**Kick-off: gantry palletizer for concrete blocks and kerbstones**

Integrators who equip block and kerb works keep asking us for a machine that takes a whole layer of stones and stacks it. Today two men do it with a hoist and a hand clamp. Each machine will be fitted to one works by its integrator. We plan 30 a year.

**Work**
- A layer is six kerbstones of 1000 x 140 x 220 mm, gripped by their ends; layers weigh up to 600 kg. Lengths within a layer differ by up to 20 mm.
- Stones wait on a pick-up stand that we supply, its top 850 mm above the floor to match the works' conveyor.
- They go onto pallets 150 mm high, in stacks up to 1500 mm above the floor, every second layer turned a quarter turn.
- The farthest pallet's centre is 3.5 m from that of the stand. Pallets may stand 600 mm off the line to either side.
- One layer every 40 s, set down within 5 mm of its place.
- The spacing of the stones must be adjustable with hand tools.

**Site**
- Floor bay 7.5 x 4 m, clear height 7 m.
- Machine mass at most 4.2 t without its control cabinet, because of the slab. Nothing over 1 t to lift in one go.
- 380 V three-phase, 15 kW; air at 6 bar.
- Stone dust and damp, two shifts a day.
- The cabinet is a separate job and stands on the floor. Our cables must unplug near the foot of a post.

**Safety**
- At a stop, a power cut or a burst hose, the load must not sink and no stone may fall. Nothing may start by itself afterwards.
- The operator stands at the front left corner and needs a stop button there, 0.6 to 1.7 m above the floor.

**Cost**
- Works cost below €55,000 without the cabinet.

Processes and suppliers are open.

**Design reasoning**

**What has to move**

The layer sets everything. I allow 600 kg of stones, and estimate 505 kg for a clamp with its turning ring and 290 kg for a mast. That hangs 1395 kg, or 13.7 kN, on the lift. A carriage of about 310 kg and a bridge of about 480 kg bring the travelling mass to 2.2 t. These masses must be checked on the scales.

A counterweight would relieve the lift motor. Balancing only mast and clamp takes 800 kg, which lifts a 3.7 t machine to 4.5 t, over the slab's limit. Without one, lifting at 0.39 m/s takes 13.7 kN x 0.39 = 5.3 kW, which the supply can give. So there is no counterweight, and the brake must hold everything.

**Frame and bridge**

Four posts carry two runways 6 m long, 2880 mm apart, and two end beams tie them. The parts are bolted, so that each can be lifted alone; a bare runway weighs 300 kg. Runways, end beams and girders are H sections 300 mm high and 150 mm wide. With the carriage at one side, a runway bears 15.1 kN between posts 5.7 m apart. With I = 92 x 10^6 mm4 it sags FL³/48EI = 3.0 mm. A 200 mm beam with the same flanges would sag 7.6 mm, more than the whole placing tolerance.

I weld the sections from sawn flats. The 12 mm flange takes the M8 rail screws one diameter deep and has room for rail and rack side by side. Welding bends the beams, so the seats of rails and racks are ground, and drilled, after straightening.

A single girder with the mast beside it would be lighter. But 16.7 kN hanging 265 mm off its web is 4.4 kN m of torque, and an open section is soft in torsion. Two girders 530 mm apart take the mast midway between them, and each sags only 0.2 mm.

**Driving the axes**

Two servos could drive the bridge, one on each runway. I use one 3 kW servo with a 10:1 worm reducer and a 28 mm cross shaft to two pinions. It saves a motor, a reducer, a drive and long cables, and the cost aim decides for it. At rated force, with the carriage in the middle, the longer half of the shaft winds up about 0.5 mm at the pinion, and the two sides differ by about 0.1 mm. With the carriage at one side they differ by about 0.5 mm.

- X gives 9.55 N m x 10 x 0.87 / 0.04 m = 2.1 kN. That accelerates 2.2 t at 0.95 m/s² to 0.8 m/s.
- Y has 1.5 kW and 15:1, which gives 2.2 kN, for 1.7 t at 0.5 m/s.
- Z has 7.5 kW and a 20:1 helical-bevel reducer: 47.7 x 20 x 0.94 / 0.05 = 17.9 kN against 13.7 kN hanging. The load asks 685 N m of a reducer rated 1550 N m. The 60 N m brake holds 60 x 20 / 0.05 = 24 kN.
- C has 1 kW, 40:1, and 5:1 at the slewing ring: 429 N m. Layer and clamp have about 260 kg m², so 60 degrees/s is reached in 0.64 s.

The travel pinions are module 4 and 40 mm wide. On the lift, the doubled torque that the drive may give for moments would put 35.9 kN x 2.8 / (40 x 4) = 630 MPa into such a tooth. Module 5 and 50 mm bring it to 400 MPa, which case-hardened 16MnCr5 bears. The lift rack pushes against a welded stop, so its screws don't carry the load in shear.

**A mast that must not twist**

The mast is a 150 x 150 mm H section in S355, with two size 30 rails on one flange and the rack on the other. Four blocks on a guide plate hold it, 590 mm apart in height. The plate reaches down between the girders, which shortens the free mast.

At its lowest, 2.05 m of mast hangs between the lower blocks and the foot. As an open H it would twist 2.9 degrees under the turning torque, and the layer's corners would swing some 40 mm. An 8 mm cover welded over the rear hollow makes a closed cell and cuts this to 0.07 degrees. Cables and hoses run down inside it.

**Gripping stones of unequal length**

One rigid pair of jaws across the layer would hold only the longest stones. I use five pairs on six lanes: one for each of the four outer stones, and a wide one for the middle two. The wide front jaw presses through a balance bar and two swivel shoes. The bar swings 6.5 degrees over 220 mm, which allows 25 mm of difference. Two more bars with their bushes come with each machine: one 240 mm long, drilled for stones 200 mm apart, and one 280 mm long for 240 mm. They swing at least 6.4 degrees, which allows 200 x tan 6.4° = 22 mm and 240 x tan 6.4° = 27 mm. At 240 mm the shoes still clear the jaw's outer cheeks by 12 mm.

Air does the gripping, since servo jaws would cost a motor and a drive for every pair. An 80 mm cylinder with a 25 mm rod pulls 4536 mm² x 0.6 MPa = 2.72 kN. With a friction of 0.4 on wet stone, two rubber pads hold 2.2 kN against 0.98 kN for a 100 kg stone. A 63 mm cylinder would hold only 1.4 times the weight, and I want twice. Each cylinder floats between its jaws, and a rocker with two links keeps the pair centred.

The four outer lanes hang on sleeves that slide along two cross beams and are locked by bolts. The two inner lanes are welded, because they share the wide jaws.

**Making thirty a year**

Thirty sets don't pay for patterns or dies. Most pieces are sawn flat bar or tube; outlines are cut by laser or plasma. Where a bore or pilot must be true, as at the mast's foot and the lift reducer's seat, the plate is milled by itself before it joins a weldment. Shims on the Y and Z blocks are ground to suit, and those of Z also set the gear mesh. Rails, racks, servos, reducers, slewing ring, cylinders and drag chains are bought.

Three drag chains take the lines from the right runway to the bridge, the carriage and the mast's top. The cables of drives, valve box and switches plug into a box at the foot of the front right post. The stop button's lead has a plug of its own, under a tab on its post 300 mm above the floor. The main earth lead runs straight to the cabinet. A pump greases the upper Z blocks and the Y and Z pinions.

Assembly goes upwards: posts, runways and end beams; rails and racks; bridge; carriage. The mast, with its turning drive, is raised through the carriage and screwed to the guide plate. The clamp is built on a stand and then bolted under the mast. Either reducer on the carriage comes off without taking the mast out; for the lift's, the mast is propped first.

**Check against the brief**

- Payload 600 kg: met by drives and brake. Grip on wet stones: to be tested.
- Length differences of 20 mm: met, 25 mm.
- Stand at 850 mm: met.
- Pallets and stacks: met with the present lift buffers. The jaw tips reach from 290 to 2050 mm. At 290 mm they grip 140 mm above a stone's foot on a 150 mm pallet, with no travel to spare unless they grip higher, for which the stone leaves 35 mm. A stronger buffer under the mast's cap may take no more than that. Carrying over a full stack needs 1640 mm.
- Quarter turns: met, 180 degrees each way.
- Reach: met. The bridge travels 4.79 m, 4.0 m of it beyond the stand; the carriage travels 770 mm to either side.
- 40 s a layer: met by calculation, about 25 s for the farthest pallet.
- Placing within 5 mm: to be tested. Runway and girder sag 3.2 mm together. The posts, taken as free cantilevers, sway up to 4.9 mm across while the carriage accelerates at rated force near one end of the runways, so it must settle before setting down.
- Adjustable spacing: met with the two further balance bars, which the model still lacks. The four outer stones move with their lanes; the middle two stand 200, 220 or 240 mm apart, each with its own balance bar, changed with pliers. With the swivel shoes less than 176 mm apart, the swing would no longer cover 20 mm of difference.
- Floor bay: met, 6.6 x 3.4 m with the clamp turning at the ends of travel. Height: met, 6.0 m at the chain loop with the mast up.
- Mass: met, 3.7 t. Heaviest lift: met, about 0.5 t.
- Supply: met. Of their 13 kW the servos give 11.4 kW at the set speeds and rated torque; with 0.24 kW for 24 V, that leaves 3.4 kW for losses. The cylinders are sized at 6 bar.
- Safe stop: missed until the lift's brake has shut, and again over a long stop. Once shut, brakes hold the axes, a check valve in each cylinder keeps its grip, and the clamp valve vents when dead. But a stop or a power cut takes the lift's torque off before its brake has shut, and the load sinks until then. At a stop the safety relay must therefore wait for that brake; the drop at a power cut has to be worked out and put to the buyer. Trapped air can leak away in time, so each cylinder also needs a spring-applied rod lock, at some cost and mass. Its room between cylinder and rod coupling, the longer piston rod and the air that frees it when a jaw is to move have to be worked out. With the air gone, the lock's play must still leave the pads tight enough to hold, which belongs in the test.
- No start by itself: met for the jaws, whose valve vents without a command. For the axes it isn't shown: the cabinet's safety relay must have a reset by hand, which its maker has to confirm.
- Stop button: met, 1100 mm.
- Unplugging: missed for the main earth lead, met for the other cables. The earth lead is screwed on at a post's foot: will the buyer accept that?
- Dust, damp and two shifts: to be tested. The slewing ring is sealed and the guides have wipers, but the travel racks lie teeth upward and gather grit; the test must show whether their pinions need brushes. The life of guides and reducers over two shifts has to be worked out.
- Cost: not costed; pieces, bought units and assembly must be added up against €55,000 before release. The single bridge motor, air jaws and flat-bar weldments serve it.

Some weak spots remain. With the carriage at one side, a bridge at full speed would bring about 490 J to one buffer rated 400 J. The lift buffer can't take full speed either. Both axes rely on switches that slow them first. A switch can fail, so both kinds of buffer must be chosen for full speed with the drive still pushing; the force on their stops and the travel they cost have to be worked out. Near the posts, the control must also keep the clamp from turning, since its corners sweep a radius of 0.9 m. A clamp at a quarter turn must stay out of all four corners of the travel: with its jaws open it reaches 722 mm to the side, which is 127 mm past a post's inner face. In the two rear corners of the travel, screw heads on the clamp's beam ends would run 4 mm into a post, so there the control must stop the carriage 20 mm short.

The model below still lacks the rod locks, the stronger buffers and the two further balance bars. It can't be released until all three are in.

design.py (build123d, millimetres) builds the pieces and their assembly, and ends with product, the parts list, where each made piece names the folder of its shop programs. Part 1 of 5:

FILE: design.py
"""Four-post gantry palletizer for concrete blocks and kerbstones: bridge (X), carriage (Y), mast (Z), turn (C) and an air clamp."""
import math
from collections import namedtuple
from functools import cache
from itertools import product as pairs

from build123d import *


RIGHT, LEFT, BACK, FRONT, UP, DOWN = (Vector(v) for v in ((1, 0, 0), (-1, 0, 0), (0, 1, 0), (0, -1, 0), (0, 0, 1), (0, 0, -1)))
SIDES = (-1, 1)
ON = (Align.CENTER, Align.CENTER, Align.MIN)
UNDER = (Align.CENTER, Align.CENTER, Align.MAX)
ONWARD = (Align.MIN, Align.CENTER, Align.MIN)
CLEAR = {5: 5.5, 6: 6.6, 8: 9, 10: 11, 12: 13.5, 14: 15.5, 16: 17.5, 20: 22, 24: 26}  # ISO 273 clearance holes
PITCH = {5: 0.8, 6: 1, 8: 1.25, 10: 1.5, 12: 1.75, 16: 2}


def row(count, pitch, middle=0):
    return [middle + (k - (count - 1) / 2) * pitch for k in range(count)]


def grid(dx, dy, x=0, y=0):
    return list(pairs(row(2, dx, x), row(2, dy, y)))


def circle(d, count, start, x=0, y=0):
    turns = [math.radians(start + 360 * k / count) for k in range(count)]
    return [(x + d / 2 * math.cos(t), y + d / 2 * math.sin(t)) for t in turns]


Rail = namedtuple("Rail", "size width height waist pitch screw head sink top gap block_w block_l steel_l holes deep kn kg_m block_g")
RAIL_35 = Rail(35, 34, 29, 25, 80, 8, 14, 12, 55, 7.5, 70, 112, 80, 50, 12, 49.5, 6.3, 1450)  # ISO 12090 profile rails
RAIL_30 = Rail(30, 28, 26, 20.5, 80, 8, 14, 12, 45, 6, 60, 97, 70, 40, 10, 38.7, 4.5, 880)
RAIL_25 = Rail(25, 23, 22, 16.6, 60, 6, 11, 9, 40, 5.5, 48, 84, 58, 35, 8, 26.5, 3.2, 510)
Servo = namedtuple("Servo", "frame length pilot circle screw shaft reach kw nm rpm brake kg plug")
Worm = namedtuple("Worm", "size base half side core boss pilot circle screw hub wheel top kg")
Bevel = namedtuple("Bevel", "size base top below above side boss pilot circle screw hub wheel nm kg")
Drive = namedtuple("Drive", "servo reducer ratio efficiency bore offset face sockets")  # offset, face: from the output axis to the motor's axis and flange; sockets: the way they look
WORM_63 = Worm(63, 72, 72, 53, 33, 110, 80, 95, 8, 44, 48, 102, 6.2)
BEVEL_77 = Bevel(77, 110, 150, 112, 200, 102, 205, 155, 178, 12, 70, 92, 1550, 65)  # bears 2.3 times the hanging load
DRIVES = {  # ratings and ratios
    "X": Drive(Servo(130, 165, 110, 145, 8, 22, 55, 3, 9.55, 3000, 16, 12, 23), WORM_63, 10, 0.87, 28, WORM_63.size, 135, DOWN),
    "Y": Drive(Servo(130, 145, 110, 145, 8, 22, 55, 1.5, 7.2, 2000, 12, 9.5, 23), WORM_63, 15, 0.8, 25, WORM_63.size, 135, LEFT),
    "Z": Drive(Servo(180, 290, 114.3, 200, 12, 35, 70, 7.5, 47.7, 1500, 60, 42, 40), BEVEL_77, 20, 0.94, 50, 31, 240, LEFT),
    "C": Drive(Servo(80, 140, 70, 90, 5, 19, 35, 1, 3.2, 3000, 4, 4, 23), WORM_63, 40, 0.67, 25, WORM_63.size, 120, DOWN),
}
PEAK = 2  # the drives limit their torque to twice the rated one, and give that only for moments, which reducers and keys bear
MOTOR_FLANGE, MOTOR_CAP, MOTOR_KEY, PLUG_L, SOCKET_L = 14, 45, 2.5, 60, 12
PILOT_H, HUB_OUT, WORM_FOOT, SIDE_TAP = 2.5, 3, 10, 2
WORM_FEET = grid(124, 84)
PILLOW_H, PILLOW_BOLTS, PILLOW_FOOT = 42.9, 121, 17  # UCP206
OVAL_BOLTS, OVAL_FLANGE, OVAL_MIDDLE, OVAL_H = 157, 16, 22, 40  # UCFL210
Insert = namedtuple("Insert", "bore rim short long grub grub_l")
UC206, UC210 = Insert(30, 40, 16, 22, 6, 5), Insert(50, 62, 19, 33, 8, 6)
BEARING_D, BEARING_W, BEARING_RIM, BEARING_TIGHT = 52, 15, 33.6, 0.01  # 6205
Buffer = namedtuple("Buffer", "d h stud stud_l")
TRAVEL_BUFFER, LIFT_BUFFER = Buffer(80, 80, 12, 12), Buffer(50, 30, 10, 12)
SENSOR_L, SENSOR_PITCH, SENSOR_GAP = 60, 36, 3
EARTH_M, EARTH_LUG_T, EARTH_LUG_L, EARTH_BARREL, TOOTHED_WASHER = 8, 2, 28, 8, (8.4, 15, 0.8)
CYL_BORE, CYL_STROKE, CYL_SQUARE, CYL_BODY, CYL_CAP, CYL_HOLES = 80, 200, 94, 328, 43, 72  # ISO 15552
CYL_COLLAR, CYL_ROD, CYL_SHOULDER, CYL_THREAD, CYL_TIE, CYL_PULL = 45, 25, 46, 40, 8, 2720
PORT_D, PORT_PITCH = 16.66, 1.337  # G3/8
ELBOW_H, ELBOW_REACH, TEE_REACH, TEE_D = 18, 30, 32, 21
PILOT_PORT_H, PILOT_PORT_REACH, CHECK_VALVE_H, FLOW_CONTROL_H = 30, 24, 44, 37  # valves in the cylinders' ports
CHAIN_W, CHAIN_H, CHAIN_PITCH, CHAIN_END_L, CHAIN_TAB, CHAIN_TAB_T, CHAIN_SCREWS = 120, 60, 80, 70, 40, 4, 90
HEADS = {5: (8.5, 4), 6: (10, 5), 8: (13, 6), 10: (16, 8), 12: (18, 10), 16: (24, 14)}  # ISO 4762: head, key
BOLT_HEADS = {14: (21, 8.8), 16: (24, 10), 20: (30, 12.5)}  # ISO 4017: across flats, height
NUTS = {6: (10, 5.2), 16: (24, 14.8)}  # ISO 4032
WASHERS = {12: (13, 24, 2.5), 14: (15, 28, 2.5), 20: (21, 37, 3)}  # ISO 7089
END_WASHERS = {10: (11, 32, 8), 16: (17.5, 65, 12)}  # made: bore, diameter, thickness
KEYS = {25: (8, 7, 4, 3.3), 28: (8, 7, 4, 3.3), 50: (14, 9, 5.5, 3.8)}  # DIN 6885 by shaft: width, height, depth in the shaft and in the hub
KEY_R, FIT, END_TAP = 0.5, 0.02, 2.4  # a keyway's corners; what a seat is under its bore; an end thread's depth, in diameters

# One rail of each pair is set straight with a dial gauge, and the other is tightened as the blocks run along it
SEAT_STOCK = 0.5
BEAM_H, BEAM_W, FLANGE, WEB = 300, 150, 12, 10
WEB_H, RECESS = BEAM_H - 2 * FLANGE, (BEAM_W - WEB) / 2
FRAME_L, SPAN, POST_H = 6000, 2880, 2750
RUNWAY_X, POST_Y, END_BEAM_Y, FRAME_TOP = SPAN / 2, (FRAME_L - BEAM_H) / 2, (FRAME_L - BEAM_W) / 2, POST_H + BEAM_H
THICK, PLATE, THIN = 20, 12, 8  # plate thicknesses
POST_L = POST_H - 2 * THICK
FOOT_W, FOOT_L = 240, 340
ANCHORS, ANCHOR_HOLE = grid(160, 200), 28  # for the site's M24 anchors
CAP_BOLTS = grid(90, 70) + grid(90, 224)
RIB_SNIPE = 15
RUNWAY_RIBS = [*row(7, 750), *row(2, FRAME_L - THIN)]
END_BEAM_L, END_BEAM_DROP = SPAN - BEAM_W - 2, 8  # the end beams lie lower than the runways, and the X reducer passes over them
CORNER_W, CORNER_H, CORNER_PAD, TONGUE_L = 130, 220, 20, 150
CORNER_BOLTS = grid(84, 140)
CORNER_SHIM = 2  # more or fewer of these set the runways' distance
CORNER_X = RUNWAY_X - WEB / 2 - CORNER_PAD - CORNER_SHIM
RAIL_OFFSET, RACK_OFFSET = 25, 55  # from a beam's web, outward and inward
STOP_L, STOP_W, STOP_H, STOP_BUFFER_Z = 60, 80, 100, 72
STOP_OFFSET, STOP_SCREWS = (BEAM_W - STOP_W) / 2, [(18, y) for y in row(2, 24)]
LEAD_IN, PILOT_PLAY = 1, 0.1  # the chamfer at the mouth of a seat, and the play of a pilot in it
TRIP, OVERRUN = 5, 10  # from the end of a range to its overtravel switch, and to its buffer
LUG_T = 15
STOP_GAP = LUG_T + TRAVEL_BUFFER.h + OVERRUN
DOG_L, DOG_W, DOG_T = 35, 80, 12
DOG_OUT = TRIP + DOG_W / 2
BRACKET_END, BRACKET_W, BRACKET_H, BRACKET_T, BRACKET_REACH, BRACKET_SCREW_Z = 40, 40, 60, 5, 24, 50
X_SENSOR_PITCH, X_BRACKET_SCREWS = 250, 300  # the leading switch slows the bridge, which brakes in 185, before the end of its range

# ---- Gears: 20 degree involute
TEETH, MODULE, LIFT_MODULE, BACKLASH, PRESSURE = 20, 4, 5, 0.3, math.radians(20)
PINION_R, PINION_W, PINION_BORE = MODULE * TEETH / 2, 40, 25
LIFT_R, LIFT_W, LIFT_HUB_D, LIFT_HUB_L, LIFT_HUB_R = LIFT_MODULE * TEETH / 2, 50, 75, 65, 2
RACK_W, RACK_H, LIFT_RACK_W, LIFT_RACK_H, RACK_SCREW_PITCH, RACK_TAP = 40, 40, 49, 39, 250, 22
AXLE_UP = RACK_H - MODULE + PINION_R  # a pinion's axis over the rack's seat
Y_SHIM, Z_SHIM = 1.5, 2  # on the rail blocks; each is ground to suit its seat, and they set the Z mesh, as the pillow blocks' slots do for X

# ---- X axis and bridge. Places on all that moves count y from the mast's axis
MAST_Y = 150
X_RANGE = (-2500, 2290)
GIRDER_Y, BRIDGE_L, END_PLATE = 265, 3030, 10
BRIDGE_HALF, GIRDER_L = GIRDER_Y + BEAM_W / 2, BRIDGE_L - 2 * END_PLATE
SADDLE_T, TIE, TIE_WALL = 10, 60, 6
SADDLE_Z = FRAME_TOP + RAIL_35.top
BRIDGE_Z = SADDLE_Z + SADDLE_T
BRIDGE_TOP = BRIDGE_Z + BEAM_H
X_RAIL_X, X_RAIL_L, X_RAIL_Y = RUNWAY_X + RAIL_OFFSET, 5600, 45
X_RAIL_SCREWS = row(X_RAIL_L // RAIL_35.pitch, RAIL_35.pitch, X_RAIL_Y)
X_BLOCKS = list(pairs((-X_RAIL_X, X_RAIL_X), (-GIRDER_Y, GIRDER_Y)))
X_STOPS = [(s, MAST_Y + end + s * (BRIDGE_HALF + STOP_GAP)) for s, end in zip(SIDES, X_RANGE)]
SHAFT_Y, SHAFT_Z, SHAFT_D = -BRIDGE_HALF - PLATE - WORM_63.base, FRAME_TOP + AXLE_UP, DRIVES["X"].bore
X_RACK_X, X_RACK_TEETH, X_RACK_SCREWS = RUNWAY_X - RACK_OFFSET, 450, row(23, RACK_SCREW_PITCH)
X_RACK_START = MAST_Y + SHAFT_Y - 207 * math.pi * MODULE
X_DRIVE_X, DRIVE_PLATE_W, DRIVE_PLATE_Z = -120, 140, FRAME_TOP
PILLOW_X, PILLOW_PLATE_W, PILLOW_PLATE_Z = 1305, 100, FRAME_TOP - 10
PAD_L, PAD_W, PAD_T = 165, 50, WORM_63.base - PILLOW_H
COUPLING_X, COUPLING_L, COUPLING_D, COUPLING_KEY, COUPLING_PLAY, SHAFT_GAP = 1155, 100, 50, 40, 0.04, 1
CROSS_L, END_KEY_Z = COUPLING_X - 2 * SHAFT_GAP, COUPLING_L / 4
DRIVE_KEY, DRIVE_KEY_Z = 160, 90  # one key through the reducer and the middle coupling
STUB_SEAT, STUB_KEY_SLIDE = 95, 47  # a stub's key is laid in beside the coupling and pushed under it
STUB_KEYWAY = (END_KEY_Z + STUB_KEY_SLIDE / 2, COUPLING_KEY + STUB_KEY_SLIDE)
COUPLING_GRUBS = row(2, 2 * (END_KEY_Z + SHAFT_GAP))
STUB_SHOULDER = X_RACK_X - PINION_W / 2 - COUPLING_X - SHAFT_GAP
BRIDGE_RIBS = (-700, 600)

# ---- Trays and drag chains
TRAY_W, TRAY_H, TRAY_T, TRAY_OUT, ARM_W = 180, 90, 2, 205, 80  # TRAY_OUT: from a web to the tray's middle
ARM_L = TRAY_OUT + TRAY_W / 2
ARM_SCREWS = grid(140, 40, TRAY_OUT)
TRAY_X, TRAY_Z, TRAY_START, LONG_TRAY, SHORT_TRAY, TRAY_OVERHANG = RUNWAY_X + WEB / 2 + TRAY_OUT, 2990, -2850, 2000, 1700, 170
TRAY_JOINTS = [TRAY_START + LONG_TRAY * k for k in range(3)]
TRAY_ARMS = [TRAY_START + TRAY_OVERHANG, *TRAY_JOINTS[1:], TRAY_JOINTS[2] + SHORT_TRAY - TRAY_OVERHANG]
X_CHAIN_FIXED, X_CHAIN_MOVING, X_CHAIN_BEND, X_CHAIN_R = 250, -110, 1600, 195
X_CHAIN_LOW = TRAY_Z + TRAY_T + CHAIN_H / 2
X_CHAIN_HIGH = X_CHAIN_LOW + 2 * X_CHAIN_R
X_EARTH = (30, -130)
CHAIN_ARM = [(0, -180), (45, -180), (205, -60), (205, 10), (65, 10), (0, -90)]
BRIDGE_TRAY, BRIDGE_ARMS = 1200, row(3, 1050, 120)  # two trays meet on the middle arm
BRIDGE_TRAY_Y, BRIDGE_TRAY_Z = GIRDER_Y + WEB / 2 + TRAY_OUT, BRIDGE_Z + FLANGE + PLATE
Y_CHAIN_FIXED, Y_CHAIN_MOVING, Y_CHAIN_BEND, Y_EARTH = 275, 230, -300, 40
Y_CHAIN_PLACES = [*row(2, CHAIN_TAB, Y_CHAIN_FIXED + CHAIN_TAB), *row(2, CHAIN_TAB, 675)]  # the tray's holes for the chain's end
Y_CHAIN_LOW = BRIDGE_TRAY_Z + TRAY_T + CHAIN_H / 2

# ---- Y axis and carriage
Y_RANGE = (-770, 770)
Y_RAIL_Y, Y_RAIL_L = GIRDER_Y + RAIL_OFFSET, 2320
Y_RAIL_SCREWS = row(Y_RAIL_L // RAIL_35.pitch, RAIL_35.pitch)
Y_BLOCKS = list(pairs((-230, 205), (-Y_RAIL_Y, Y_RAIL_Y)))
DECK_LEFT, DECK_RIGHT, DECK_HALF = -350, 290, 330
DECK_Z = BRIDGE_TOP + RAIL_35.top + Y_SHIM
DECK_TOP = DECK_Z + THICK
Y_CHAIN_HIGH = DECK_TOP + CHAIN_H / 2
Y_PINION_X, Y_PINION_Z, Y_RACK_Y = -440, BRIDGE_TOP + AXLE_UP, RACK_OFFSET - GIRDER_Y
Y_RACK_START, Y_RACK_TEETH, Y_RACK_SCREWS = Y_PINION_X - 71 * math.pi * MODULE, 146, row(8, RACK_SCREW_PITCH, -415)
Y_STOPS = [(s, edge + end + s * STOP_GAP) for s, edge, end in zip(SIDES, (DECK_LEFT, DECK_RIGHT), Y_RANGE)]
COLLAR_D, Y_COLLAR_L, HUB_KEY, PINION_KEY = 32, 24, 50, 32  # output shafts of the size 63 reducers
HUB_63 = WORM_63.side + HUB_OUT
Y_DRIVE_Y = Y_RACK_Y + PINION_W / 2 + Y_COLLAR_L + HUB_63
Y_DRIVE_FACE = Y_DRIVE_Y - WORM_63.side
DRIVE_BRACKET_HALF, DRIVE_BRACKET_T, DRIVE_BRACKET_GAP, DRIVE_LUG_L, DRIVE_LUG_H, DRIVE_LUG_T = 65, 15, 5, 120, 80, 40
DRIVE_BOLTS, DRIVE_BOLT_HOLE = grid(80, 36, DRIVE_LUG_L / 2, (DRIVE_LUG_H + DRIVE_BRACKET_GAP) / 2), 15  # their play sets the Y mesh
Y_SENSOR_X = -95

# ---- Z axis and mast
Z_RANGE = (-970, 790)
MAST, MAST_FOOT_Z, MAST_TOP = 150, 1995, 4780
FOOT_TOP = MAST_FOOT_Z + THICK
# The foot is machined by itself, and screwed under a flange of the welded mast on a bed of resin
MAST_FLANGE, MAST_FLANGE_T, MAST_FLANGE_SCREWS = 320, 15, grid(280, 280)
MAST_Z = FOOT_TOP + MAST_FLANGE_T
MAST_L, MAST_INSIDE, MAST_RECESS = MAST_TOP - MAST_Z, MAST - 2 * FLANGE, (MAST - WEB) / 2
MAST_RIBS = row(7, 400, 3392)
COVER_TOP, COVER_HOLE, COVER_HOLE_Z = MAST_TOP - 300, 40, 2300  # closes the mast's rear hollow round the cables, to a box that bears the turning torque
GUSSET_W, GUSSET_H = 75, 185
Z_RAIL_Y, Z_RAIL_L = 48, 2560
Z_RAIL_Z = MAST_TOP - Z_RAIL_L / 2
Z_RAIL_SCREWS = row(Z_RAIL_L // RAIL_30.pitch, RAIL_30.pitch, Z_RAIL_Z)
GUIDE_X, GUIDE_T, GUIDE_W, GUIDE_Z, TOWER_TOP = MAST / 2 + RAIL_30.top + Z_SHIM, 24, 190, 3060, 3760
GUIDE_L, TOWER_Y = TOWER_TOP - GUIDE_Z, GUIDE_W / 2
Z_BLOCKS = list(pairs((-Z_RAIL_Y, Z_RAIL_Y), (GUIDE_Z + 55, TOWER_TOP - 55)))
OPENING_LEFT, TOWER_FRONT_LEFT, TOWER_REAR_LEFT = -135, -215, -270
Z_PINION_X, Z_PINION_Z = -MAST / 2 - LIFT_RACK_H + LIFT_MODULE - LIFT_R, 3630
Z_RACK_START, Z_RACK_TEETH = Z_PINION_Z - 64 * math.pi * LIFT_MODULE, 134
Z_RACK_Y, Z_RACK_SCREWS = -22, row(20, 100, 3692)  # beside the web, so that it is screwed from behind
Z_RACK_END, RACK_STOP_L, RACK_STOP_T = Z_RACK_START + Z_RACK_TEETH * math.pi * LIFT_MODULE, 40, 25  # the load hangs on this stop
Z_DRIVE_Y, HUB_77, LIFT_PILOT = TOWER_Y + THICK + BEVEL_77.side, BEVEL_77.side + HUB_OUT, BEVEL_77.pilot + 0.3  # the play allows for welding
Z_DRIVE_SCREWS = circle(BEVEL_77.circle, 8, 22.5, Z_PINION_X, Z_PINION_Z)[1:-1]
LIFT_D, LIFT_COLLAR_D, LIFT_HUB_KEY, LIFT_KEY, LIFT_FRONT, LIFT_HOLE = DRIVES["Z"].bore, 60, 180, 110, -171, 70
LIFT_FACE = Z_DRIVE_Y - Z_RACK_Y + LIFT_W / 2  # from the middle of the reducer to the front of the pinion
LIFT_SHOULDER = LIFT_FACE - LIFT_W - LIFT_HUB_L
LIFT_KEYS = [(0, LIFT_HUB_KEY), ((LIFT_SHOULDER + LIFT_FACE) / 2, LIFT_KEY)]
LIFT_SLEEVE_L = Z_DRIVE_Y + TOWER_Y + THICK + OVAL_MIDDLE - UC210.short - LIFT_FACE
MAST_LUG_L, MAST_LUG_W, MAST_LUG_H = 85, 40, 60
MAST_LUG_TOP = GUIDE_Z - LIFT_BUFFER.h - OVERRUN - Z_RANGE[1]
CAP_T, CAP_RIGHT, CAP_SLOT, CAP_BLOCK_W, CAP_BLOCK_H, Z_EARTH = 40, 205, 60, 30, 40, (185, 55)  # the cap is the mast's lower stop
CAP_TOP, CAP_SCREWS = MAST_TOP + CAP_T, [((MAST_INSIDE - CAP_BLOCK_W) / 2, y) for y in row(2, WEB + MAST_RECESS)]
Z_CHAIN_X, Z_CHAIN_R, Z_CHAIN_FIXED, Z_CHAIN_MOVING, Z_CHAIN_BEND, UPRIGHT_W = 150, 185, 3700, 4940, 5420, 110
Z_CHAIN_REAR = DECK_HALF + PLATE + CHAIN_H / 2
Z_CHAIN_FRONT = Z_CHAIN_REAR - 2 * Z_CHAIN_R
Z_SENSOR_X, Z_DOG_W, Z_DOG_T = 60, 30, 10
Z_SENSOR_PITCH = 80  # the leading switch slows the mast, which brakes in 60, before the end of its range
Z_DOG_L = Z_DOG_W + Z_SENSOR_PITCH
LUBRICATOR_X, LUBRICATOR_SCREWS, PUMP_H = 225, 100, 55

# ---- C axis
FOOT_LEFT, FOOT_RIGHT, FOOT_HALF, HOSE_HOLE, HOSE_Y, TURN_HOLE = -320, 260, 245, 56, 36, 70
RING_TEETH, RING_RACE, RING_BORE, RING_BODY, RING_H, RING_FACE, RING_SUNK = 100, 310, 230, 390, 80, 50, 2
RING_INNER_BOLTS, RING_OUTER_BOLTS, RING_SINK, RING_GAP = circle(260, 12, 15), circle(356, 12, 15), 13, 0.3
RING_Z, RING_SEAT, RING_RELIEF = 1903, RING_RACE - 2 * RING_GAP + PILOT_PLAY, RING_BORE - 4
INNER_RING_Z = MAST_FOOT_Z + RING_SUNK - RING_H
C_PINION_X, ADAPTER_D, ADAPTER_H = -MODULE * (RING_TEETH + TEETH) / 2, 130, 35
C_DRIVE_Z = FOOT_TOP + ADAPTER_H + WORM_63.side
C_COLLAR_L, C_SPACER_L = C_DRIVE_Z - HUB_63 - MAST_FOOT_Z - BEARING_W, 15  # a ball bearing in the foot carries the pinion
C_PINION_AT = HUB_63 + C_COLLAR_L + BEARING_W + C_SPACER_L
SIDE_SCREWS = circle(WORM_63.circle, 4, 22.5)

# ---- Clamp
SEAT_D, SEAT_T, SEAT_HOLE, SPIGOT_H = 410, 25, 100, 4
SEAT_BAR_X, SEAT_BAR_L, SEAT_BAR_W, SEAT_BAR_T = 70, 300, 40, 25  # the turned seat is screwed to these
SEAT_SCREWS = row(4, 42)
CROSS_W, CROSS_H, TUBE_WALL, CROSSBAR_L, CROSSBAR_Y, TUBE_CAP = 100, 80, 6, 1150, 245, 4
BEAM_CAP, LANE_STOP_T, LANE_STOP_SCREWS = 10, 6, [(x, 0) for x in row(2, 50)]  # the stops keep slackened lanes on their beams
CROSSBAR_Z = RING_Z - SEAT_T - CROSS_H / 2
SLEEVE_W, SLEEVE_H, SLEEVE_WALL, SLEEVE_L, LOCK_BOSS, LOCK_BOLT = 120, 110, 8, 80, 40, 45
GIB_W, GIB_SEAT_D, GIB_SEAT = 90, 18, 3  # a gib spreads each lock bolt's force to the walls of the beam
LANE_L, LANE_H, LANE_W, NARROW_LANE_W = 1392, 50, 100, 50
LANE_WALL, RAIL_SEAT_L = 8, 350  # a rail's seat is ground at each end
LANE_TOP = CROSSBAR_Z - CROSS_H / 2 - SLEEVE_WALL
LANE_Z = LANE_TOP - LANE_H
JAW_RAIL_Z = LANE_Z + SEAT_STOCK
INNER_X, SECOND_X, OUTER_X, INNER_CYLINDER_X = 140, 345, 537, 123
LANES = [s * x for s in SIDES for x in (INNER_X, SECOND_X, OUTER_X)]
JAW_PAIRS = [-OUTER_X, -SECOND_X, 0, SECOND_X, OUTER_X]
JAW_Y, JAW_TIP, JAW_TOP = 600, 1260, JAW_RAIL_Z - RAIL_25.top
JAW_W, NARROW_JAW_W, WIDE_JAW_W, JAW_H = 120, 70, 400, 440
JAW_HOLE, JAW_ROWS = 24, row(4, 100, 193)
JAW_COLUMNS = {NARROW_JAW_W: [0], JAW_W: row(2, 60), WIDE_JAW_W: [*row(2, 134), *row(2, 300)]}
CHEEK_LEG, CHEEK_ARM, CHEEK_UNDER, CHEEK_H, CHEEK_R, CHEEK_HOLE = 90, 240, 380, 475, 40, 22
CHEEK_HOLES = [(50, 80), (50, 180), (50, 280), (50, 345), (50, 410), (175, 410)]
JAW_TOP_T, JAW_BLOCKS, JAW_RAIL_L = 10, (50, 190), 340
JAW_RAIL_Y = JAW_Y + CYL_STROKE / 2 - JAW_RAIL_L / 2 - 4
JAW_RAIL_SCREWS = row(6, RAIL_25.pitch)
SHOE_H, SHOE_T, PAD_STEEL, RUBBER_T, MIDDLE_PAD_W = 40, 12, 10, 20, 150
SHOE_Y, PAD_SCREWS = CHEEK_LEG - SHOE_T, {NARROW_JAW_W: 32, JAW_W: 80, MIDDLE_PAD_W: 80}
# The wide front jaw presses through a balance bar and two swivel shoes, so its two stones may differ by 25 in length
MIDDLE_STONE_X, BALANCE_L, BALANCE_W, BALANCE_T, BALANCE_PLAY, BALANCE_SWING, CHEEK_CUT = 110, 260, 35, 20, 0.5, 6.5, 50
PIVOT_Y, PIVOT_LUG, PIVOT_STACK = (PLATE + SHOE_Y) / 2, 50, BALANCE_T + 2 * (BALANCE_PLAY + THIN)
PIN_D, PIN_BUSH_D, CLIP_GROOVE, CLIP_D, CLIP_T, CLIP_PLAY = 16, 18, 12, 23, 1.3, 0.2  # DIN 6799
CYL_Z, CYL_FRONT, CYL_SEAT, CYL_FLANGE = 1540, -109, 4.5, 25
CYL_REAR = CYL_FRONT - CYL_BODY
PISTON_L = CYL_BODY - 2 * CYL_CAP - CYL_STROKE
REED_Y = (CYL_REAR + CYL_CAP + PISTON_L / 2, CYL_FRONT - CYL_CAP - PISTON_L / 2)  # shut on nothing, and open
ROD_M, ANCHOR_ROD, PULL_ROD, ROD_OUT, ROD_NUT_L, ROD_NUT_AF, ROD_NUT_DEEP = 16, 180, 630, 22, 80, 30, 48
LINK_T, LINK_W, LINK_PLAY, LINK_LUG_W, BUSH_D, PIVOT_D = 10, 26, 0.25, 24, 13, 10
ROCKER_W, ROCKER_EYE, ROCKER_POST_D, ROCKER_HUB_L = 30, 55, 40, 13  # the hub reaches down past the links, so their pull lies within its bush
ROCKER_PIN_D, ROCKER_PIN_M, ROCKER_BUSH_D, ROCKER_BUSH_L, ROCKER_FLANGE_D = 20, 16, 23, 21.5, 30  # ISO 7379 screw in an ISO 3547 flanged bush
SHOULDER_SCREWS = {PIVOT_D: (8, 13, 16, 7, 5, 4), ROCKER_PIN_D: (ROCKER_PIN_M, 22, 30, 14, 10, 8)}  # ISO 7379: thread, head and socket, each across and long
BUSH_L, BUSH_FLANGE, BUSH_FLANGE_D, BUSH_TIGHT = 10, 1.5, 16, 0.04  # DIN 1850 V, s7 in H7
ROCKER_Z, ROCKER_THROW = 1665, CYL_STROKE / 4
ROCKER_R = math.hypot(ROCKER_THROW, ROCKER_THROW)
LINK_PIN = JAW_Y - CHEEK_ARM + LINK_LUG_W / 2
LINK_L = math.hypot(LINK_PIN + ROCKER_THROW, ROCKER_THROW)
LINK_Z = ROCKER_Z - LINK_PLAY - LINK_T
ROCKER_POST_L = LANE_Z - ROCKER_Z - LINK_T - LINK_PLAY
LAYER_X, LAYER_TAB_L, LAYER_TAB_W = -60, 50, 40

# ---- Valve box, base box and air unit
BOX_W, BOX_H, BOX_D, BOX_T, BOX_X, BOX_Z, BOX_RIM = 300, 450, 230, 1.5, 130, 3728, 30
BOX_BACK = -TOWER_Y - THICK
BOX_SCREWS = grid(210, 120, 0, -120)
DOOR_W, DOOR_H, DOOR_D, DOOR_GAP, LOCK_X, LAMP_X, PANEL_HOLE, HINGE_D, HINGE_SPACING = 264, 414, 12, 0.3, 82, -30, 22.5, 10, 280
DOOR_FACE, HINGE_X, TONGUE_REACH = BOX_D + DOOR_GAP + DOOR_D, (HINGE_D - BOX_W) / 2, 45
PANEL_T, GASKET_W, GASKET_H, GASKET_WALL, TONGUE_RAMP = 6, 10, 14.5, 1.5, 5  # the tongue's ramp draws the door in, and squeezes its hollow gasket by 25%
GLAND_M, GLAND_OUT, AIR_GLAND_X, LEAD_GLAND_X, SILENCER_OUT = 50, 45, 60, -60, 145
ON_PANEL = {"Clamp valve": (AIR_GLAND_X, 20), "Remote io": (LEAD_GLAND_X, 10), "Terminal strip": (0, -130)}
PANEL_SCREW_SPAN = 100
SUPPLY_X = RUNWAY_X + WEB / 2
BASE_W, BASE_H, BASE_D, BASE_WALL, BASE_Z, BASE_SCREWS = 220, 260, 200, 6, 390, grid(120, 290)
CONDUIT_AT, CONDUIT_D, SOCKET_M, POST_EARTH = (150, -60), 56, 40, (100, 150)
BASE_SOCKETS = dict(zip("XYZCI", [(80, -60), (80, 0), (150, -60), (150, 0), (115, 60)]))
AIR_Y, AIR_Z, AIR_OUT, AIR_L, AIR_SCREWS, DUMP_L = 0, 865, 45, 140, [(y, 45) for y in row(2, 110)], 32
AIR_PORTS = (-AIR_L / 2 - DUMP_L, AIR_L / 2)  # inlet and outlet: the air passes dump valve, filter, regulator and oiler, in that order
AIR_MOUTHS = [AIR_Y - POST_Y + y + s * ELBOW_H for s, y in zip(SIDES, AIR_PORTS)]
STATION_Z, STATION, STATION_D, STATION_WALL, STATION_SCREWS = 1100, 68, 60, 4, row(2, 84)  # the stop button, on the post beside the cabinet
STOP_TAB, STOP_TAB_Z, STOP_SOCKET_H = 50, 300, 25  # its lead unplugs under this tab

# ---- Pick-up stand and the stones on it
STONE_L, STONE_W, STONE_H, STONE_Y, STONE_X = 1000, 140, 220, -1580, 30
STONES = {f"stone {k}": STONE_X + s * x for k, (s, x) in enumerate(pairs(SIDES, (MIDDLE_STONE_X, SECOND_X, OUTER_X)), 1)}
GRIP_H = 140  # the jaws' tips over a stone's foot
CARRY_UP, SWING_AT = 650, Vector(-1400, -450)
STAND_H, STAND_TUBE, STAND_LEG, STAND_TIE, STAND_WALL, STAND_L, STAND_SPAN, STAND_LEGS = 850, 150, 120, 60, 4, 1400, 600, 1000


# ---- Features that many pieces share
def drill(d, places, depth=None):
    with Locations(*places):
        Hole(d / 2, depth)


def at(x=0, y=0, z=0, up=UP, along=None):
    """The place whose z axis is up and whose x axis is along."""
    return Plane((x, y, z), along or (BACK if up.X else RIGHT), up).location


def block_holes(rail, centres):
    return [p for x, y in centres for p in grid(rail.holes, rail.holes, x, y)]


def tube_section(w, h, wall):
    with BuildSketch() as section:
        RectangleRounded(w, h, 1.5 * wall)
        RectangleRounded(w - 2 * wall, h - 2 * wall, 0.5 * wall, mode=Mode.SUBTRACT)
    return section.sketch


def channel_section(width, depth, t):
    """Sheet folded to a U, with an inside radius of one thickness."""
    with BuildSketch() as section:
        with Locations((0, depth)):
            RectangleRounded(width, 2 * depth, 2 * t)
            RectangleRounded(width - 2 * t, 2 * (depth - t), t, mode=Mode.SUBTRACT)
            Rectangle(2 * width, 2 * depth, align=(Align.CENTER, Align.MIN), mode=Mode.SUBTRACT)
    return section.sketch


def gear_outline(module, teeth, first=0, thinned=BACKLASH):
    """An involute spur gear, with a tooth at the angle first."""
    pitch = module * teeth / 2
    base, root, tip = pitch * math.cos(PRESSURE), pitch - 1.25 * module, pitch + module
    involute = lambda r: math.tan(a := math.acos(min(base / r, 1))) - a
    half = lambda r: (math.pi * module / 2 - thinned) / (2 * pitch) + involute(pitch) - involute(r)
    polar = lambda r, a: (r * math.cos(a), r * math.sin(a))
    low, step = max(base, root), 2 * math.pi / teeth
    radii = [low + (tip - low) * f for f in (0, 0.1, 0.3, 0.6, 1)]
    foot = half(low) + (0.35 * module / root if root < base else 0)  # where the root's fillet ends
    edges = []
    for k in range(teeth):
        a = math.radians(first) + k * step
        for s in SIDES:
            edges.append(Edge.make_spline([Vector(polar(r, a + s * half(r))) for r in radii]))
            if root < base:
                neck = polar(root + 0.35 * module, a + s * half(low))
                edges.append(Edge.make_line(neck, polar(low, a + s * half(low))))
                edges.append(Edge.make_tangent_arc(neck, -Vector(neck), polar(root, a + s * foot)))
        edges.append(Edge.make_three_point_arc(polar(tip, a - half(tip)), polar(tip, a), polar(tip, a + half(tip))))
        edges.append(Edge.make_three_point_arc(polar(root, a + foot), polar(root, a + step / 2), polar(root, a + step - foot)))
    return Face(Wire(edges))


def hub_keyway(bore):
    with BuildSketch() as slot:
        RectangleRounded(bore / 2 + KEYS[bore][3], KEYS[bore][0], KEY_R, align=(Align.MIN, Align.CENTER))
    extrude(slot.sketch, amount=200, both=True, mode=Mode.SUBTRACT)


def shaft_keyway(d, z, length):
    width, _, deep, _ = KEYS[d]
    with BuildSketch(Plane.YZ.offset(d / 2 - deep)) as slot:
        with Locations((0, z)):
            SlotOverall(length, width, rotation=90)
    extrude(slot.sketch, amount=deep, mode=Mode.SUBTRACT)


def tapped_end(m, z, way):
    """A blind hole for an end screw."""
    with Locations(at(0, 0, z, way)):
        Cylinder(m / 2, END_TAP * m, align=UNDER, mode=Mode.SUBTRACT)


def lead_in(part, d, z):
    chamfer([e for e in part.edges().filter_by(GeomType.CIRCLE) if abs(2 * e.radius - d) < 0.01 and abs(e.arc_center.Z - z) < 0.01], LEAD_IN)


def break_ends(part, size):
    ends = part.faces().filter_by(Axis.Z).sort_by(Axis.Z)
    chamfer(ends[0].outer_wire().edges() + ends[-1].outer_wire().edges(), size)


# ---- Posts
def make_post_flange():
    with BuildPart() as flange:
        Box(POST_L, BEAM_W, FLANGE, align=ON)
    return flange.part


def make_post_web():
    with BuildPart() as web:
        Box(POST_L, WEB_H, WEB, align=ON)
    return web.part


def make_supply_post_web():
    with BuildPart() as web:
        Box(POST_L, WEB_H, WEB, align=ON)
        drill(8, [(BASE_Z + z - POST_H / 2, -y) for y, z in BASE_SCREWS])
        drill(EARTH_M, [(POST_EARTH[1] - POST_H / 2, -POST_EARTH[0])])
        drill(6, [(AIR_Z + z - POST_H / 2, -AIR_Y - y) for y, z in AIR_SCREWS])
    return web.part


def make_station_post_web():
    with BuildPart() as web:
        Box(POST_L, WEB_H, WEB, align=ON)
        drill(5, [(STATION_Z - POST_H / 2, y) for y in STATION_SCREWS])
    return web.part


def make_post_foot():
    with BuildPart() as foot:
        with BuildSketch():
            RectangleRounded(FOOT_W, FOOT_L, 10)
        extrude(amount=THICK)
        drill(ANCHOR_HOLE, ANCHORS)
    return foot.part


def make_post_cap():
    with BuildPart() as cap:
        Box(BEAM_H, BEAM_W, THICK, align=ON)
        drill(20, [(y, x) for x, y in CAP_BOLTS])
    return cap.part


def make_stop_tab():
    with BuildPart() as tab:
        Box(STOP_TAB, STOP_TAB, THIN, align=ONWARD)
        drill(16, [(STOP_TAB / 2, 0)])  # M16 x 1.5
    return tab.part


# ---- Runways and end beams
def make_runway_lower_flange():
    with BuildPart() as flange:
        Box(FRAME_L, BEAM_W, FLANGE, align=ON)
        drill(CLEAR[20], [(s * POST_Y + y, x) for s in SIDES for x, y in CAP_BOLTS])
    return flange.part


def make_runway_web():
    with BuildPart() as web:
        Box(FRAME_L, WEB_H, WEB, align=ON)
    return web.part


def runway_upper_flange(side):
    with BuildPart() as flange:
        Box(FRAME_L, BEAM_W, FLANGE, align=ON)
        drill(RAIL_35.screw, [(y, -side * RAIL_OFFSET) for y in X_RAIL_SCREWS])
        drill(CLEAR[10], [(y, side * RACK_OFFSET) for y in X_RACK_SCREWS])
        drill(CLEAR[12], [(y + s * back, across - side * STOP_OFFSET) for s, y in X_STOPS for back, across in STOP_SCREWS])
    return flange.part


def make_runway_upper_flange():
    return runway_upper_flange(1)


def make_left_runway_upper_flange():
    return runway_upper_flange(-1)


def make_web_rib():
    with BuildPart() as rib:
        Box(RECESS, WEB_H, THIN, align=ONWARD)
        chamfer(rib.edges().filter_by(Axis.Z).group_by(Axis.X)[0], RIB_SNIPE)
    return rib.part


def make_corner_pad():
    with BuildPart() as pad:
        Box(CORNER_W, CORNER_H, CORNER_PAD, align=ON)
        drill(16, CORNER_BOLTS)
    return pad.part


def make_corner_plate():
    with BuildPart() as plate:
        Box(CORNER_W, CORNER_H, PLATE, align=ON)
        drill(CLEAR[16], CORNER_BOLTS)
    return plate.part


def make_corner_shim():
    with BuildPart() as sheet:
        Box(CORNER_W, CORNER_H, CORNER_SHIM, align=ON)
        drill(CLEAR[16], CORNER_BOLTS)
    return sheet.part


def make_corner_tongue():
    with BuildPart() as tongue:
        Box(TONGUE_L, CORNER_H, PLATE, align=ON)
    return tongue.part


def make_end_beam_flange():
    with BuildPart() as flange:
        Box(END_BEAM_L, BEAM_W, FLANGE, align=ON)
    return flange.part


def make_end_beam_web():
    with BuildPart() as web:
        Box(END_BEAM_L, WEB_H, WEB, align=ON)
    return web.part


def make_end_stop():
    with BuildPart() as stop:
        Box(STOP_L, STOP_W, STOP_H, align=ONWARD)
        drill(12, STOP_SCREWS, END_TAP * 12)
        drill(TRAVEL_BUFFER.stud, [at(0, 0, STOP_BUFFER_Z, LEFT)], 20)
    return stop.part


def make_switch_dog():
    with BuildPart() as dog:
        Box(DOG_L, DOG_W, DOG_T, align=ONWARD)
    return dog.part


def make_long_dog():
    with BuildPart() as dog:
        Box(DOG_L, DOG_W + X_SENSOR_PITCH, DOG_T, align=ONWARD)
    return dog.part


def make_mast_dog():
    with BuildPart() as dog:
        Box(Z_DOG_W, Z_DOG_L, Z_DOG_T, align=ON)
    return dog.part


def sensor_bracket(pitch, screws):
    length = 2 * pitch + BRACKET_END
    with BuildPart() as bracket:
        Box(BRACKET_W, length, BRACKET_T, align=ONWARD)
        Box(BRACKET_T, length, BRACKET_H, align=ONWARD)
        drill(12, [(BRACKET_REACH, y) for y in row(3, pitch)])  # M12 x 1
        drill(CLEAR[6], [at(0, y, BRACKET_SCREW_Z, LEFT) for y in row(2, screws)])
    return bracket.part


def make_sensor_bracket():
    return sensor_bracket(SENSOR_PITCH, SENSOR_PITCH)


def make_long_sensor_bracket():
    return sensor_bracket(X_SENSOR_PITCH, X_BRACKET_SCREWS)


# ---- Trays
def make_tray_arm():
    with BuildPart() as arm:
        Box(ARM_L, ARM_W, PLATE, align=ONWARD)
        drill(6, ARM_SCREWS)
    return arm.part


def tray_holes(arms, chain_ends=()):
    """Holes over the arms and under a chain's end, along the tray from its middle."""
    return [(a + y, x - TRAY_OUT) for a in arms for x, y in ARM_SCREWS] + [(x, y) for x in chain_ends for y in row(2, CHAIN_SCREWS)]


def tray(length, holes):
    with BuildPart() as sheet:
        extrude(Plane.YZ * channel_section(TRAY_W, TRAY_H, TRAY_T), amount=length / 2, both=True)
        drill(CLEAR[6], [(x, y) for x, y in holes if abs(x) < length / 2])
    return sheet.part


def make_long_tray():
    return tray(LONG_TRAY, tray_holes([TRAY_OVERHANG - LONG_TRAY / 2, *row(2, LONG_TRAY)], [X_CHAIN_FIXED - CHAIN_TAB / 2 - TRAY_JOINTS[1] - LONG_TRAY / 2]))


def make_short_tray():
    return tray(SHORT_TRAY, tray_holes([-SHORT_TRAY / 2, SHORT_TRAY / 2 - TRAY_OVERHANG]))


def make_bridge_tray():
    middle = BRIDGE_ARMS[1] + BRIDGE_TRAY / 2
    return tray(BRIDGE_TRAY, tray_holes([x - middle for x in BRIDGE_ARMS], [x - middle for x in Y_CHAIN_PLACES]))


# ---- Bridge
def make_saddle():
    with BuildPart() as saddle:
        Box(2 * BRIDGE_HALF, RAIL_35.block_w, SADDLE_T, align=ON)
        drill(CLEAR[8], block_holes(RAIL_35, [(s * GIRDER_Y, 0) for s in SIDES]))
    return saddle.part


def make_girder_lower_flange():
    with BuildPart() as flange:
        Box(GIRDER_L, BEAM_W, FLANGE, align=ON)
        drill(CLEAR[8], block_holes(RAIL_35, [(s * X_RAIL_X, 0) for s in SIDES]))
    return flange.part


def make_girder_web():
    with BuildPart() as web:
        Box(GIRDER_L, WEB_H, WEB, align=ON)
    return web.part


def girder_upper_flange(side, stop, rack_screws):
    with BuildPart() as flange:
        Box(GIRDER_L, BEAM_W, FLANGE, align=ON)
        drill(RAIL_35.screw, [(x, side * RAIL_OFFSET) for x in Y_RAIL_SCREWS])
        drill(CLEAR[12], [(stop + side * back, side * STOP_OFFSET + across) for back, across in STOP_SCREWS])
        if rack_screws:
            drill(CLEAR[10], [(x, RACK_OFFSET) for x in rack_screws])
    return flange.part


def make_front_girder_flange():
    return girder_upper_flange(*Y_STOPS[0], Y_RACK_SCREWS)


def make_rear_girder_flange():
    return girder_upper_flange(*Y_STOPS[1], [])


def make_girder_end_plate():
    with BuildPart() as plate:
        Box(BEAM_W, BEAM_H, END_PLATE, align=ON)
    return plate.part


def make_bridge_tie():
    with BuildPart() as tie:
        extrude(tube_section(TIE, TIE, TIE_WALL), amount=GIRDER_Y - BEAM_W / 2, both=True)
        drill(6, [at(TIE / 2, 0, z, RIGHT) for z in row(2, X_BRACKET_SCREWS)], 2 * TIE_WALL)
    return tie.part


def make_reducer_plate():
    with BuildPart() as plate:
        with Locations((DRIVE_PLATE_Z - SHAFT_Z, 0)):
            Box(BRIDGE_TOP - DRIVE_PLATE_Z, DRIVE_PLATE_W, PLATE, align=ONWARD)
        drill(8, WORM_FEET)
    return plate.part


def make_pillow_plate():
    with BuildPart() as plate:
        Box(BRIDGE_TOP - PILLOW_PLATE_Z, PILLOW_PLATE_W, PLATE, align=ONWARD)
    return plate.part


def make_buffer_plate():
    with BuildPart() as plate:
        Box(TRAVEL_BUFFER.d, TRAVEL_BUFFER.d, LUG_T, align=ON)
    return plate.part


def make_pillow_pad():
    with BuildPart() as pad:
        Box(PAD_L, PAD_W, PAD_T, align=ON)
        drill(14, [(x, 0) for x in row(2, PILLOW_BOLTS)])
    return pad.part


def make_x_chain_arm():
    with BuildPart() as arm:
        with BuildSketch():
            Polygon(*CHAIN_ARM, align=None)
        extrude(amount=PLATE)
        drill(6, [(x, -CHAIN_TAB / 2) for x in row(2, CHAIN_SCREWS, TRAY_X - BRIDGE_L / 2)])
        drill(EARTH_M, [X_EARTH])
    return arm.part


# ---- Shafts and pinions
def make_cross_shaft():
    """Keyed shafting, as it is sold by length. The play of the racks' screws squares the bridge."""
    width, _, deep, _ = KEYS[SHAFT_D]
    with BuildPart() as shaft:
        with BuildSketch():
            Circle(SHAFT_D / 2)
            with Locations((SHAFT_D / 2, 0)):
                Rectangle(2 * deep, width, mode=Mode.SUBTRACT)
        extrude(amount=CROSS_L)
    return shaft.part


def make_sleeve_coupling():
    with BuildPart() as sleeve:
        Cylinder(COUPLING_D / 2, COUPLING_L)
        Hole((SHAFT_D + COUPLING_PLAY) / 2)
        chamfer(sleeve.edges().filter_by(GeomType.CIRCLE), 1)
        hub_keyway(SHAFT_D)
        drill(8, [at(*way * COUPLING_D / 2 + UP * z, way) for z in COUPLING_GRUBS for way in (RIGHT, BACK)], COUPLING_D / 2 - SHAFT_D / 3)  # one set screw on each key, one on each shaft
    return sleeve.part


def make_stub_shaft():
    with BuildPart() as shaft:
        Cylinder(SHAFT_D / 2, STUB_SEAT, align=ON)
        with Locations((0, 0, STUB_SEAT)):
            Cylinder(UC206.bore / 2, STUB_SHOULDER - STUB_SEAT, align=ON)
        Cylinder((PINION_BORE - FIT) / 2, STUB_SHOULDER + PINION_W - 1, align=ON)
        break_ends(shaft, 1)
        shaft_keyway(SHAFT_D, *STUB_KEYWAY)
        shaft_keyway(PINION_BORE, STUB_SHOULDER + PINION_W / 2 - 1, PINION_KEY)
        tapped_end(10, STUB_SHOULDER + PINION_W - 1, UP)
    return shaft.part


def output_shaft(collar, pinion_at, bearing=False):
    """z = 0 is the middle of the reducer."""
    end = pinion_at + PINION_W - 1
    with BuildPart() as shaft:
        with Locations((0, 0, 1 - HUB_63)):
            Cylinder((PINION_BORE - FIT) / 2, end + HUB_63 - 1, align=ON)
        with Locations((0, 0, HUB_63)):
            Cylinder(COLLAR_D / 2, collar, align=ON)
            if bearing:
                Cylinder((PINION_BORE + BEARING_TIGHT) / 2, collar + BEARING_W, align=ON)
        break_ends(shaft, 1)
        shaft_keyway(PINION_BORE, 0, HUB_KEY)
        shaft_keyway(PINION_BORE, end - PINION_W / 2, PINION_KEY)
        tapped_end(10, end, UP)
        tapped_end(10, 1 - HUB_63, DOWN)
    return shaft.part


def make_output_shaft():
    return output_shaft(C_COLLAR_L, C_PINION_AT, bearing=True)


def make_short_output_shaft():
    return output_shaft(Y_COLLAR_L, HUB_63 + Y_COLLAR_L)


def make_lift_shaft():
    """z = 0 is the middle of the reducer."""
    with BuildPart() as shaft:
        with Locations((0, 0, 1 - HUB_77)):
            Cylinder((LIFT_D - FIT) / 2, Z_DRIVE_Y - LIFT_FRONT + HUB_77 - 1, align=ON)
        with Locations((0, 0, HUB_77)):
            Cylinder(LIFT_COLLAR_D / 2, LIFT_SHOULDER - HUB_77, align=ON)
        break_ends(shaft, 1)
        for z, length in LIFT_KEYS:
            shaft_keyway(LIFT_D, z, length)
        tapped_end(16, 1 - HUB_77, DOWN)
    return shaft.part


def spacer(d, shaft, length):
    with BuildPart() as sleeve:
        Cylinder(d / 2, length, align=ON)
        Hole(shaft / 2 + 0.1)
        chamfer(sleeve.edges().filter_by(GeomType.CIRCLE), 0.5)
    return sleeve.part


def make_lift_sleeve():
    return spacer(LIFT_COLLAR_D, LIFT_D, LIFT_SLEEVE_L)


def make_pinion_spacer():
    return spacer(COLLAR_D, PINION_BORE, C_SPACER_L)


def end_washer(bore, d, t):
    with BuildPart() as washer:
        Cylinder(d / 2, t, align=ON)
        Hole(bore / 2)
    return washer.part


def make_end_washer_m10():
    return end_washer(*END_WASHERS[10])


def make_end_washer_m16():
    return end_washer(*END_WASHERS[16])


def make_pinion():
    with BuildPart() as pinion:
        extrude(gear_outline(MODULE, TEETH), amount=PINION_W, dir=UP)
        Hole(PINION_BORE / 2)
        chamfer([e for e in pinion.edges().filter_by(GeomType.CIRCLE) if e.is_closed], 1)
        hub_keyway(PINION_BORE)
    return pinion.part


def make_lift_pinion():
    with BuildPart() as pinion:
        extrude(gear_outline(LIFT_MODULE, TEETH), amount=LIFT_W, dir=UP)
        Cylinder(LIFT_HUB_D / 2, LIFT_W + LIFT_HUB_L, align=ON)
        Hole(LIFT_D / 2)
        chamfer([e for e in pinion.edges().filter_by(GeomType.CIRCLE) if e.is_closed and e.center().Z != LIFT_W], 1)
        fillet([e for e in pinion.edges().filter_by(GeomType.CIRCLE) if e.is_closed and e.center().Z == LIFT_W], LIFT_HUB_R)
        hub_keyway(LIFT_D)
    return pinion.part

# ---- Carriage
def make_carriage_deck():
    with BuildPart() as deck:
        with BuildSketch():
            with Locations((DECK_LEFT, 0)):
                Rectangle(DECK_RIGHT - DECK_LEFT, 2 * DECK_HALF, align=(Align.MIN, Align.CENTER))
            with Locations((OPENING_LEFT, 0)):
                Rectangle(GUIDE_X + GUIDE_T - OPENING_LEFT, GUIDE_W, align=(Align.MIN, Align.CENTER), mode=Mode.SUBTRACT)
        extrude(amount=THICK)
        drill(CLEAR[8], block_holes(RAIL_35, Y_BLOCKS))
        drill(6, [(LUBRICATOR_X, y) for y in row(2, LUBRICATOR_SCREWS)])
        drill(6, [at(x, DECK_HALF, THICK / 2, BACK) for x in row(2, SENSOR_PITCH, Y_SENSOR_X)], 15)
    return deck.part


def make_guide_plate():
    with BuildPart() as plate:
        Box(GUIDE_L, GUIDE_W, GUIDE_T, align=ONWARD)
        drill(CLEAR[8], block_holes(RAIL_30, [(z - GUIDE_Z, y) for y, z in Z_BLOCKS]))
        drill(LIFT_BUFFER.stud, [at(x, 0, GUIDE_T / 2, RIGHT) for x in (0, GUIDE_L)], 18)
    return plate.part


def make_guide_gusset():
    wide, high = DECK_RIGHT - GUIDE_X - GUIDE_T, DECK_Z - GUIDE_Z
    with BuildPart() as gusset:
        with BuildSketch():
            Polygon((0, 0), (0, -high), (THICK, -high), (wide, -THICK), (wide, 0), align=None)
        extrude(amount=PLATE)
    return gusset.part


def tower_outline(left, shoulder):
    """About the lift pinion's axis."""
    corners = [(left, DECK_TOP), (DECK_RIGHT, DECK_TOP), (DECK_RIGHT, TOWER_TOP), (shoulder, TOWER_TOP), (left, TOWER_TOP - 60)]
    return [(x - Z_PINION_X, z - Z_PINION_Z) for x, z in corners]


def make_front_tower_plate():
    with BuildPart() as plate:
        with BuildSketch():
            Polygon(*tower_outline(TOWER_FRONT_LEFT, -90), align=None)
        extrude(amount=THICK)
        Hole(LIFT_HOLE / 2)
        drill(16, [(0, z) for z in row(2, OVAL_BOLTS)])
        drill(8, [(BOX_X + x - Z_PINION_X, BOX_Z + z - Z_PINION_Z) for x, z in BOX_SCREWS])
    return plate.part


def make_rear_tower_plate():
    with BuildPart() as plate:
        with BuildSketch():
            Polygon(*tower_outline(TOWER_REAR_LEFT, -210), align=None)
        extrude(amount=THICK)
        Hole(LIFT_PILOT / 2)  # the reducer's pilot
        lead_in(plate, LIFT_PILOT, 0)
        drill(CLEAR[BEVEL_77.screw], [(x - Z_PINION_X, z - Z_PINION_Z) for x, z in Z_DRIVE_SCREWS])
        drill(12, [(Z_SENSOR_X - Z_PINION_X, z) for z in row(3, Z_SENSOR_PITCH)])  # M12 x 1
    return plate.part


def make_drive_bracket():
    """About the Y pinion's axis; the reducer lies on z = 0."""
    edge, top, half, gap = DECK_LEFT - Y_PINION_X, DECK_TOP - Y_PINION_Z, DRIVE_BRACKET_HALF, DRIVE_BRACKET_GAP
    end, high = edge + DRIVE_LUG_L, top + DRIVE_LUG_H
    with BuildPart() as bracket:
        with BuildSketch() as outline:
            Polygon((-half, -half), (edge - gap, -half), (edge - gap, top + gap), (end, top + gap), (end, high), (-half, high), align=None)
            fillet(outline.vertices().sort_by_distance((edge, top))[0], 2 * gap)
        extrude(amount=DRIVE_BRACKET_T)
        Hole((WORM_63.pilot + PILOT_PLAY) / 2)  # the reducer's pilot
        lead_in(bracket, WORM_63.pilot + PILOT_PLAY, 0)
        drill(CLEAR[8], SIDE_SCREWS)
        drill(DRIVE_BOLT_HOLE, [(edge + x, top + z) for x, z in DRIVE_BOLTS])
    return bracket.part


def make_drive_lug():
    with BuildPart() as lug:
        Box(DRIVE_LUG_L, DRIVE_LUG_H, DRIVE_LUG_T, align=Align.MIN)
        drill(12, DRIVE_BOLTS)
    return lug.part


def make_buffer_lug():
    with BuildPart() as lug:
        Box(TRAVEL_BUFFER.d, TRAVEL_BUFFER.d, LUG_T, align=ON)
        Hole(TRAVEL_BUFFER.stud / 2)
    return lug.part


def shim(rail, t):
    with BuildPart() as sheet:
        Box(rail.steel_l, rail.block_w - 2, t, align=ON)
        drill(CLEAR[rail.screw], grid(rail.holes, rail.holes))
    return sheet.part


def make_deck_shim():
    return shim(RAIL_35, Y_SHIM)


def make_guide_shim():
    return shim(RAIL_30, Z_SHIM)


def make_y_chain_arm():
    with BuildPart() as arm:
        Box(BRIDGE_TRAY_Y + CHAIN_W / 2 - DECK_HALF, ARM_W, PLATE, align=ONWARD)
        drill(6, [(x, 0) for x in row(2, CHAIN_SCREWS, BRIDGE_TRAY_Y - DECK_HALF)])
        drill(EARTH_M, [(Y_EARTH, 0)])
    return arm.part


def chain_upright(chain_end):
    with BuildPart() as upright:
        Box(chain_end + CHAIN_TAB, UPRIGHT_W, PLATE, align=ONWARD)
        drill(6, [(chain_end - CHAIN_TAB / 2, y) for y in row(2, CHAIN_SCREWS)])
    return upright.part


def make_carriage_upright():
    return chain_upright(Z_CHAIN_FIXED - DECK_Z)


def make_mast_upright():
    return chain_upright(Z_CHAIN_MOVING - CAP_TOP)


# ---- Mast
def make_mast_web():
    with BuildPart() as web:
        Box(MAST_L, MAST_INSIDE, WEB, align=ONWARD)
    return web.part


def make_mast_rail_flange():
    with BuildPart() as flange:
        Box(MAST_L, MAST, FLANGE, align=ONWARD)
        drill(RAIL_30.screw, [(z - MAST_Z, s * Z_RAIL_Y) for z in Z_RAIL_SCREWS for s in SIDES])
    return flange.part


def make_mast_rack_flange():
    with BuildPart() as flange:
        Box(MAST_L, MAST, FLANGE, align=ONWARD)
        drill(CLEAR[10], [(z - MAST_Z, Z_RACK_Y) for z in Z_RACK_SCREWS])
    return flange.part


def make_mast_rib():
    with BuildPart() as rib:
        Box(MAST_RECESS, MAST_INSIDE, THIN, align=ONWARD)
        chamfer(rib.edges().filter_by(Axis.Z).group_by(Axis.X)[0], RIB_SNIPE)
    return rib.part


def make_cap_block():
    with BuildPart() as block:
        Box(MAST_RECESS, CAP_BLOCK_W, CAP_BLOCK_H, align=UNDER)
        Hole(12 / 2, END_TAP * 12)
    return block.part


def make_mast_cover():
    with BuildPart() as cover:
        Box(COVER_TOP - MAST_Z, MAST_INSIDE, THIN, align=ONWARD)
        drill(COVER_HOLE, [(COVER_HOLE_Z - MAST_Z, 0)])
    return cover.part


def make_rack_stop():
    with BuildPart() as stop:
        Box(RACK_STOP_L, LIFT_RACK_W, RACK_STOP_T, align=ONWARD)
    return stop.part


def make_mast_flange():
    with BuildPart() as flange:
        with BuildSketch():
            RectangleRounded(MAST_FLANGE, MAST_FLANGE, 20)
        extrude(amount=MAST_FLANGE_T)
        drill(CLEAR[12], RING_INNER_BOLTS)
        drill(CLEAR[10], MAST_FLANGE_SCREWS)
        drill(HOSE_HOLE + 6, [(0, HOSE_Y)])  # round the grommet's lip
    return flange.part


def make_mast_gusset():
    with BuildPart() as gusset:
        with BuildSketch():
            Polygon((0, 0), (GUSSET_W, 0), (GUSSET_W, 10), (10, GUSSET_H), (0, GUSSET_H), align=None)
        extrude(amount=PLATE)
    return gusset.part


def make_mast_lug():
    with BuildPart() as lug:
        Box(MAST_LUG_L, MAST_LUG_W, MAST_LUG_H, align=ONWARD)
    return lug.part
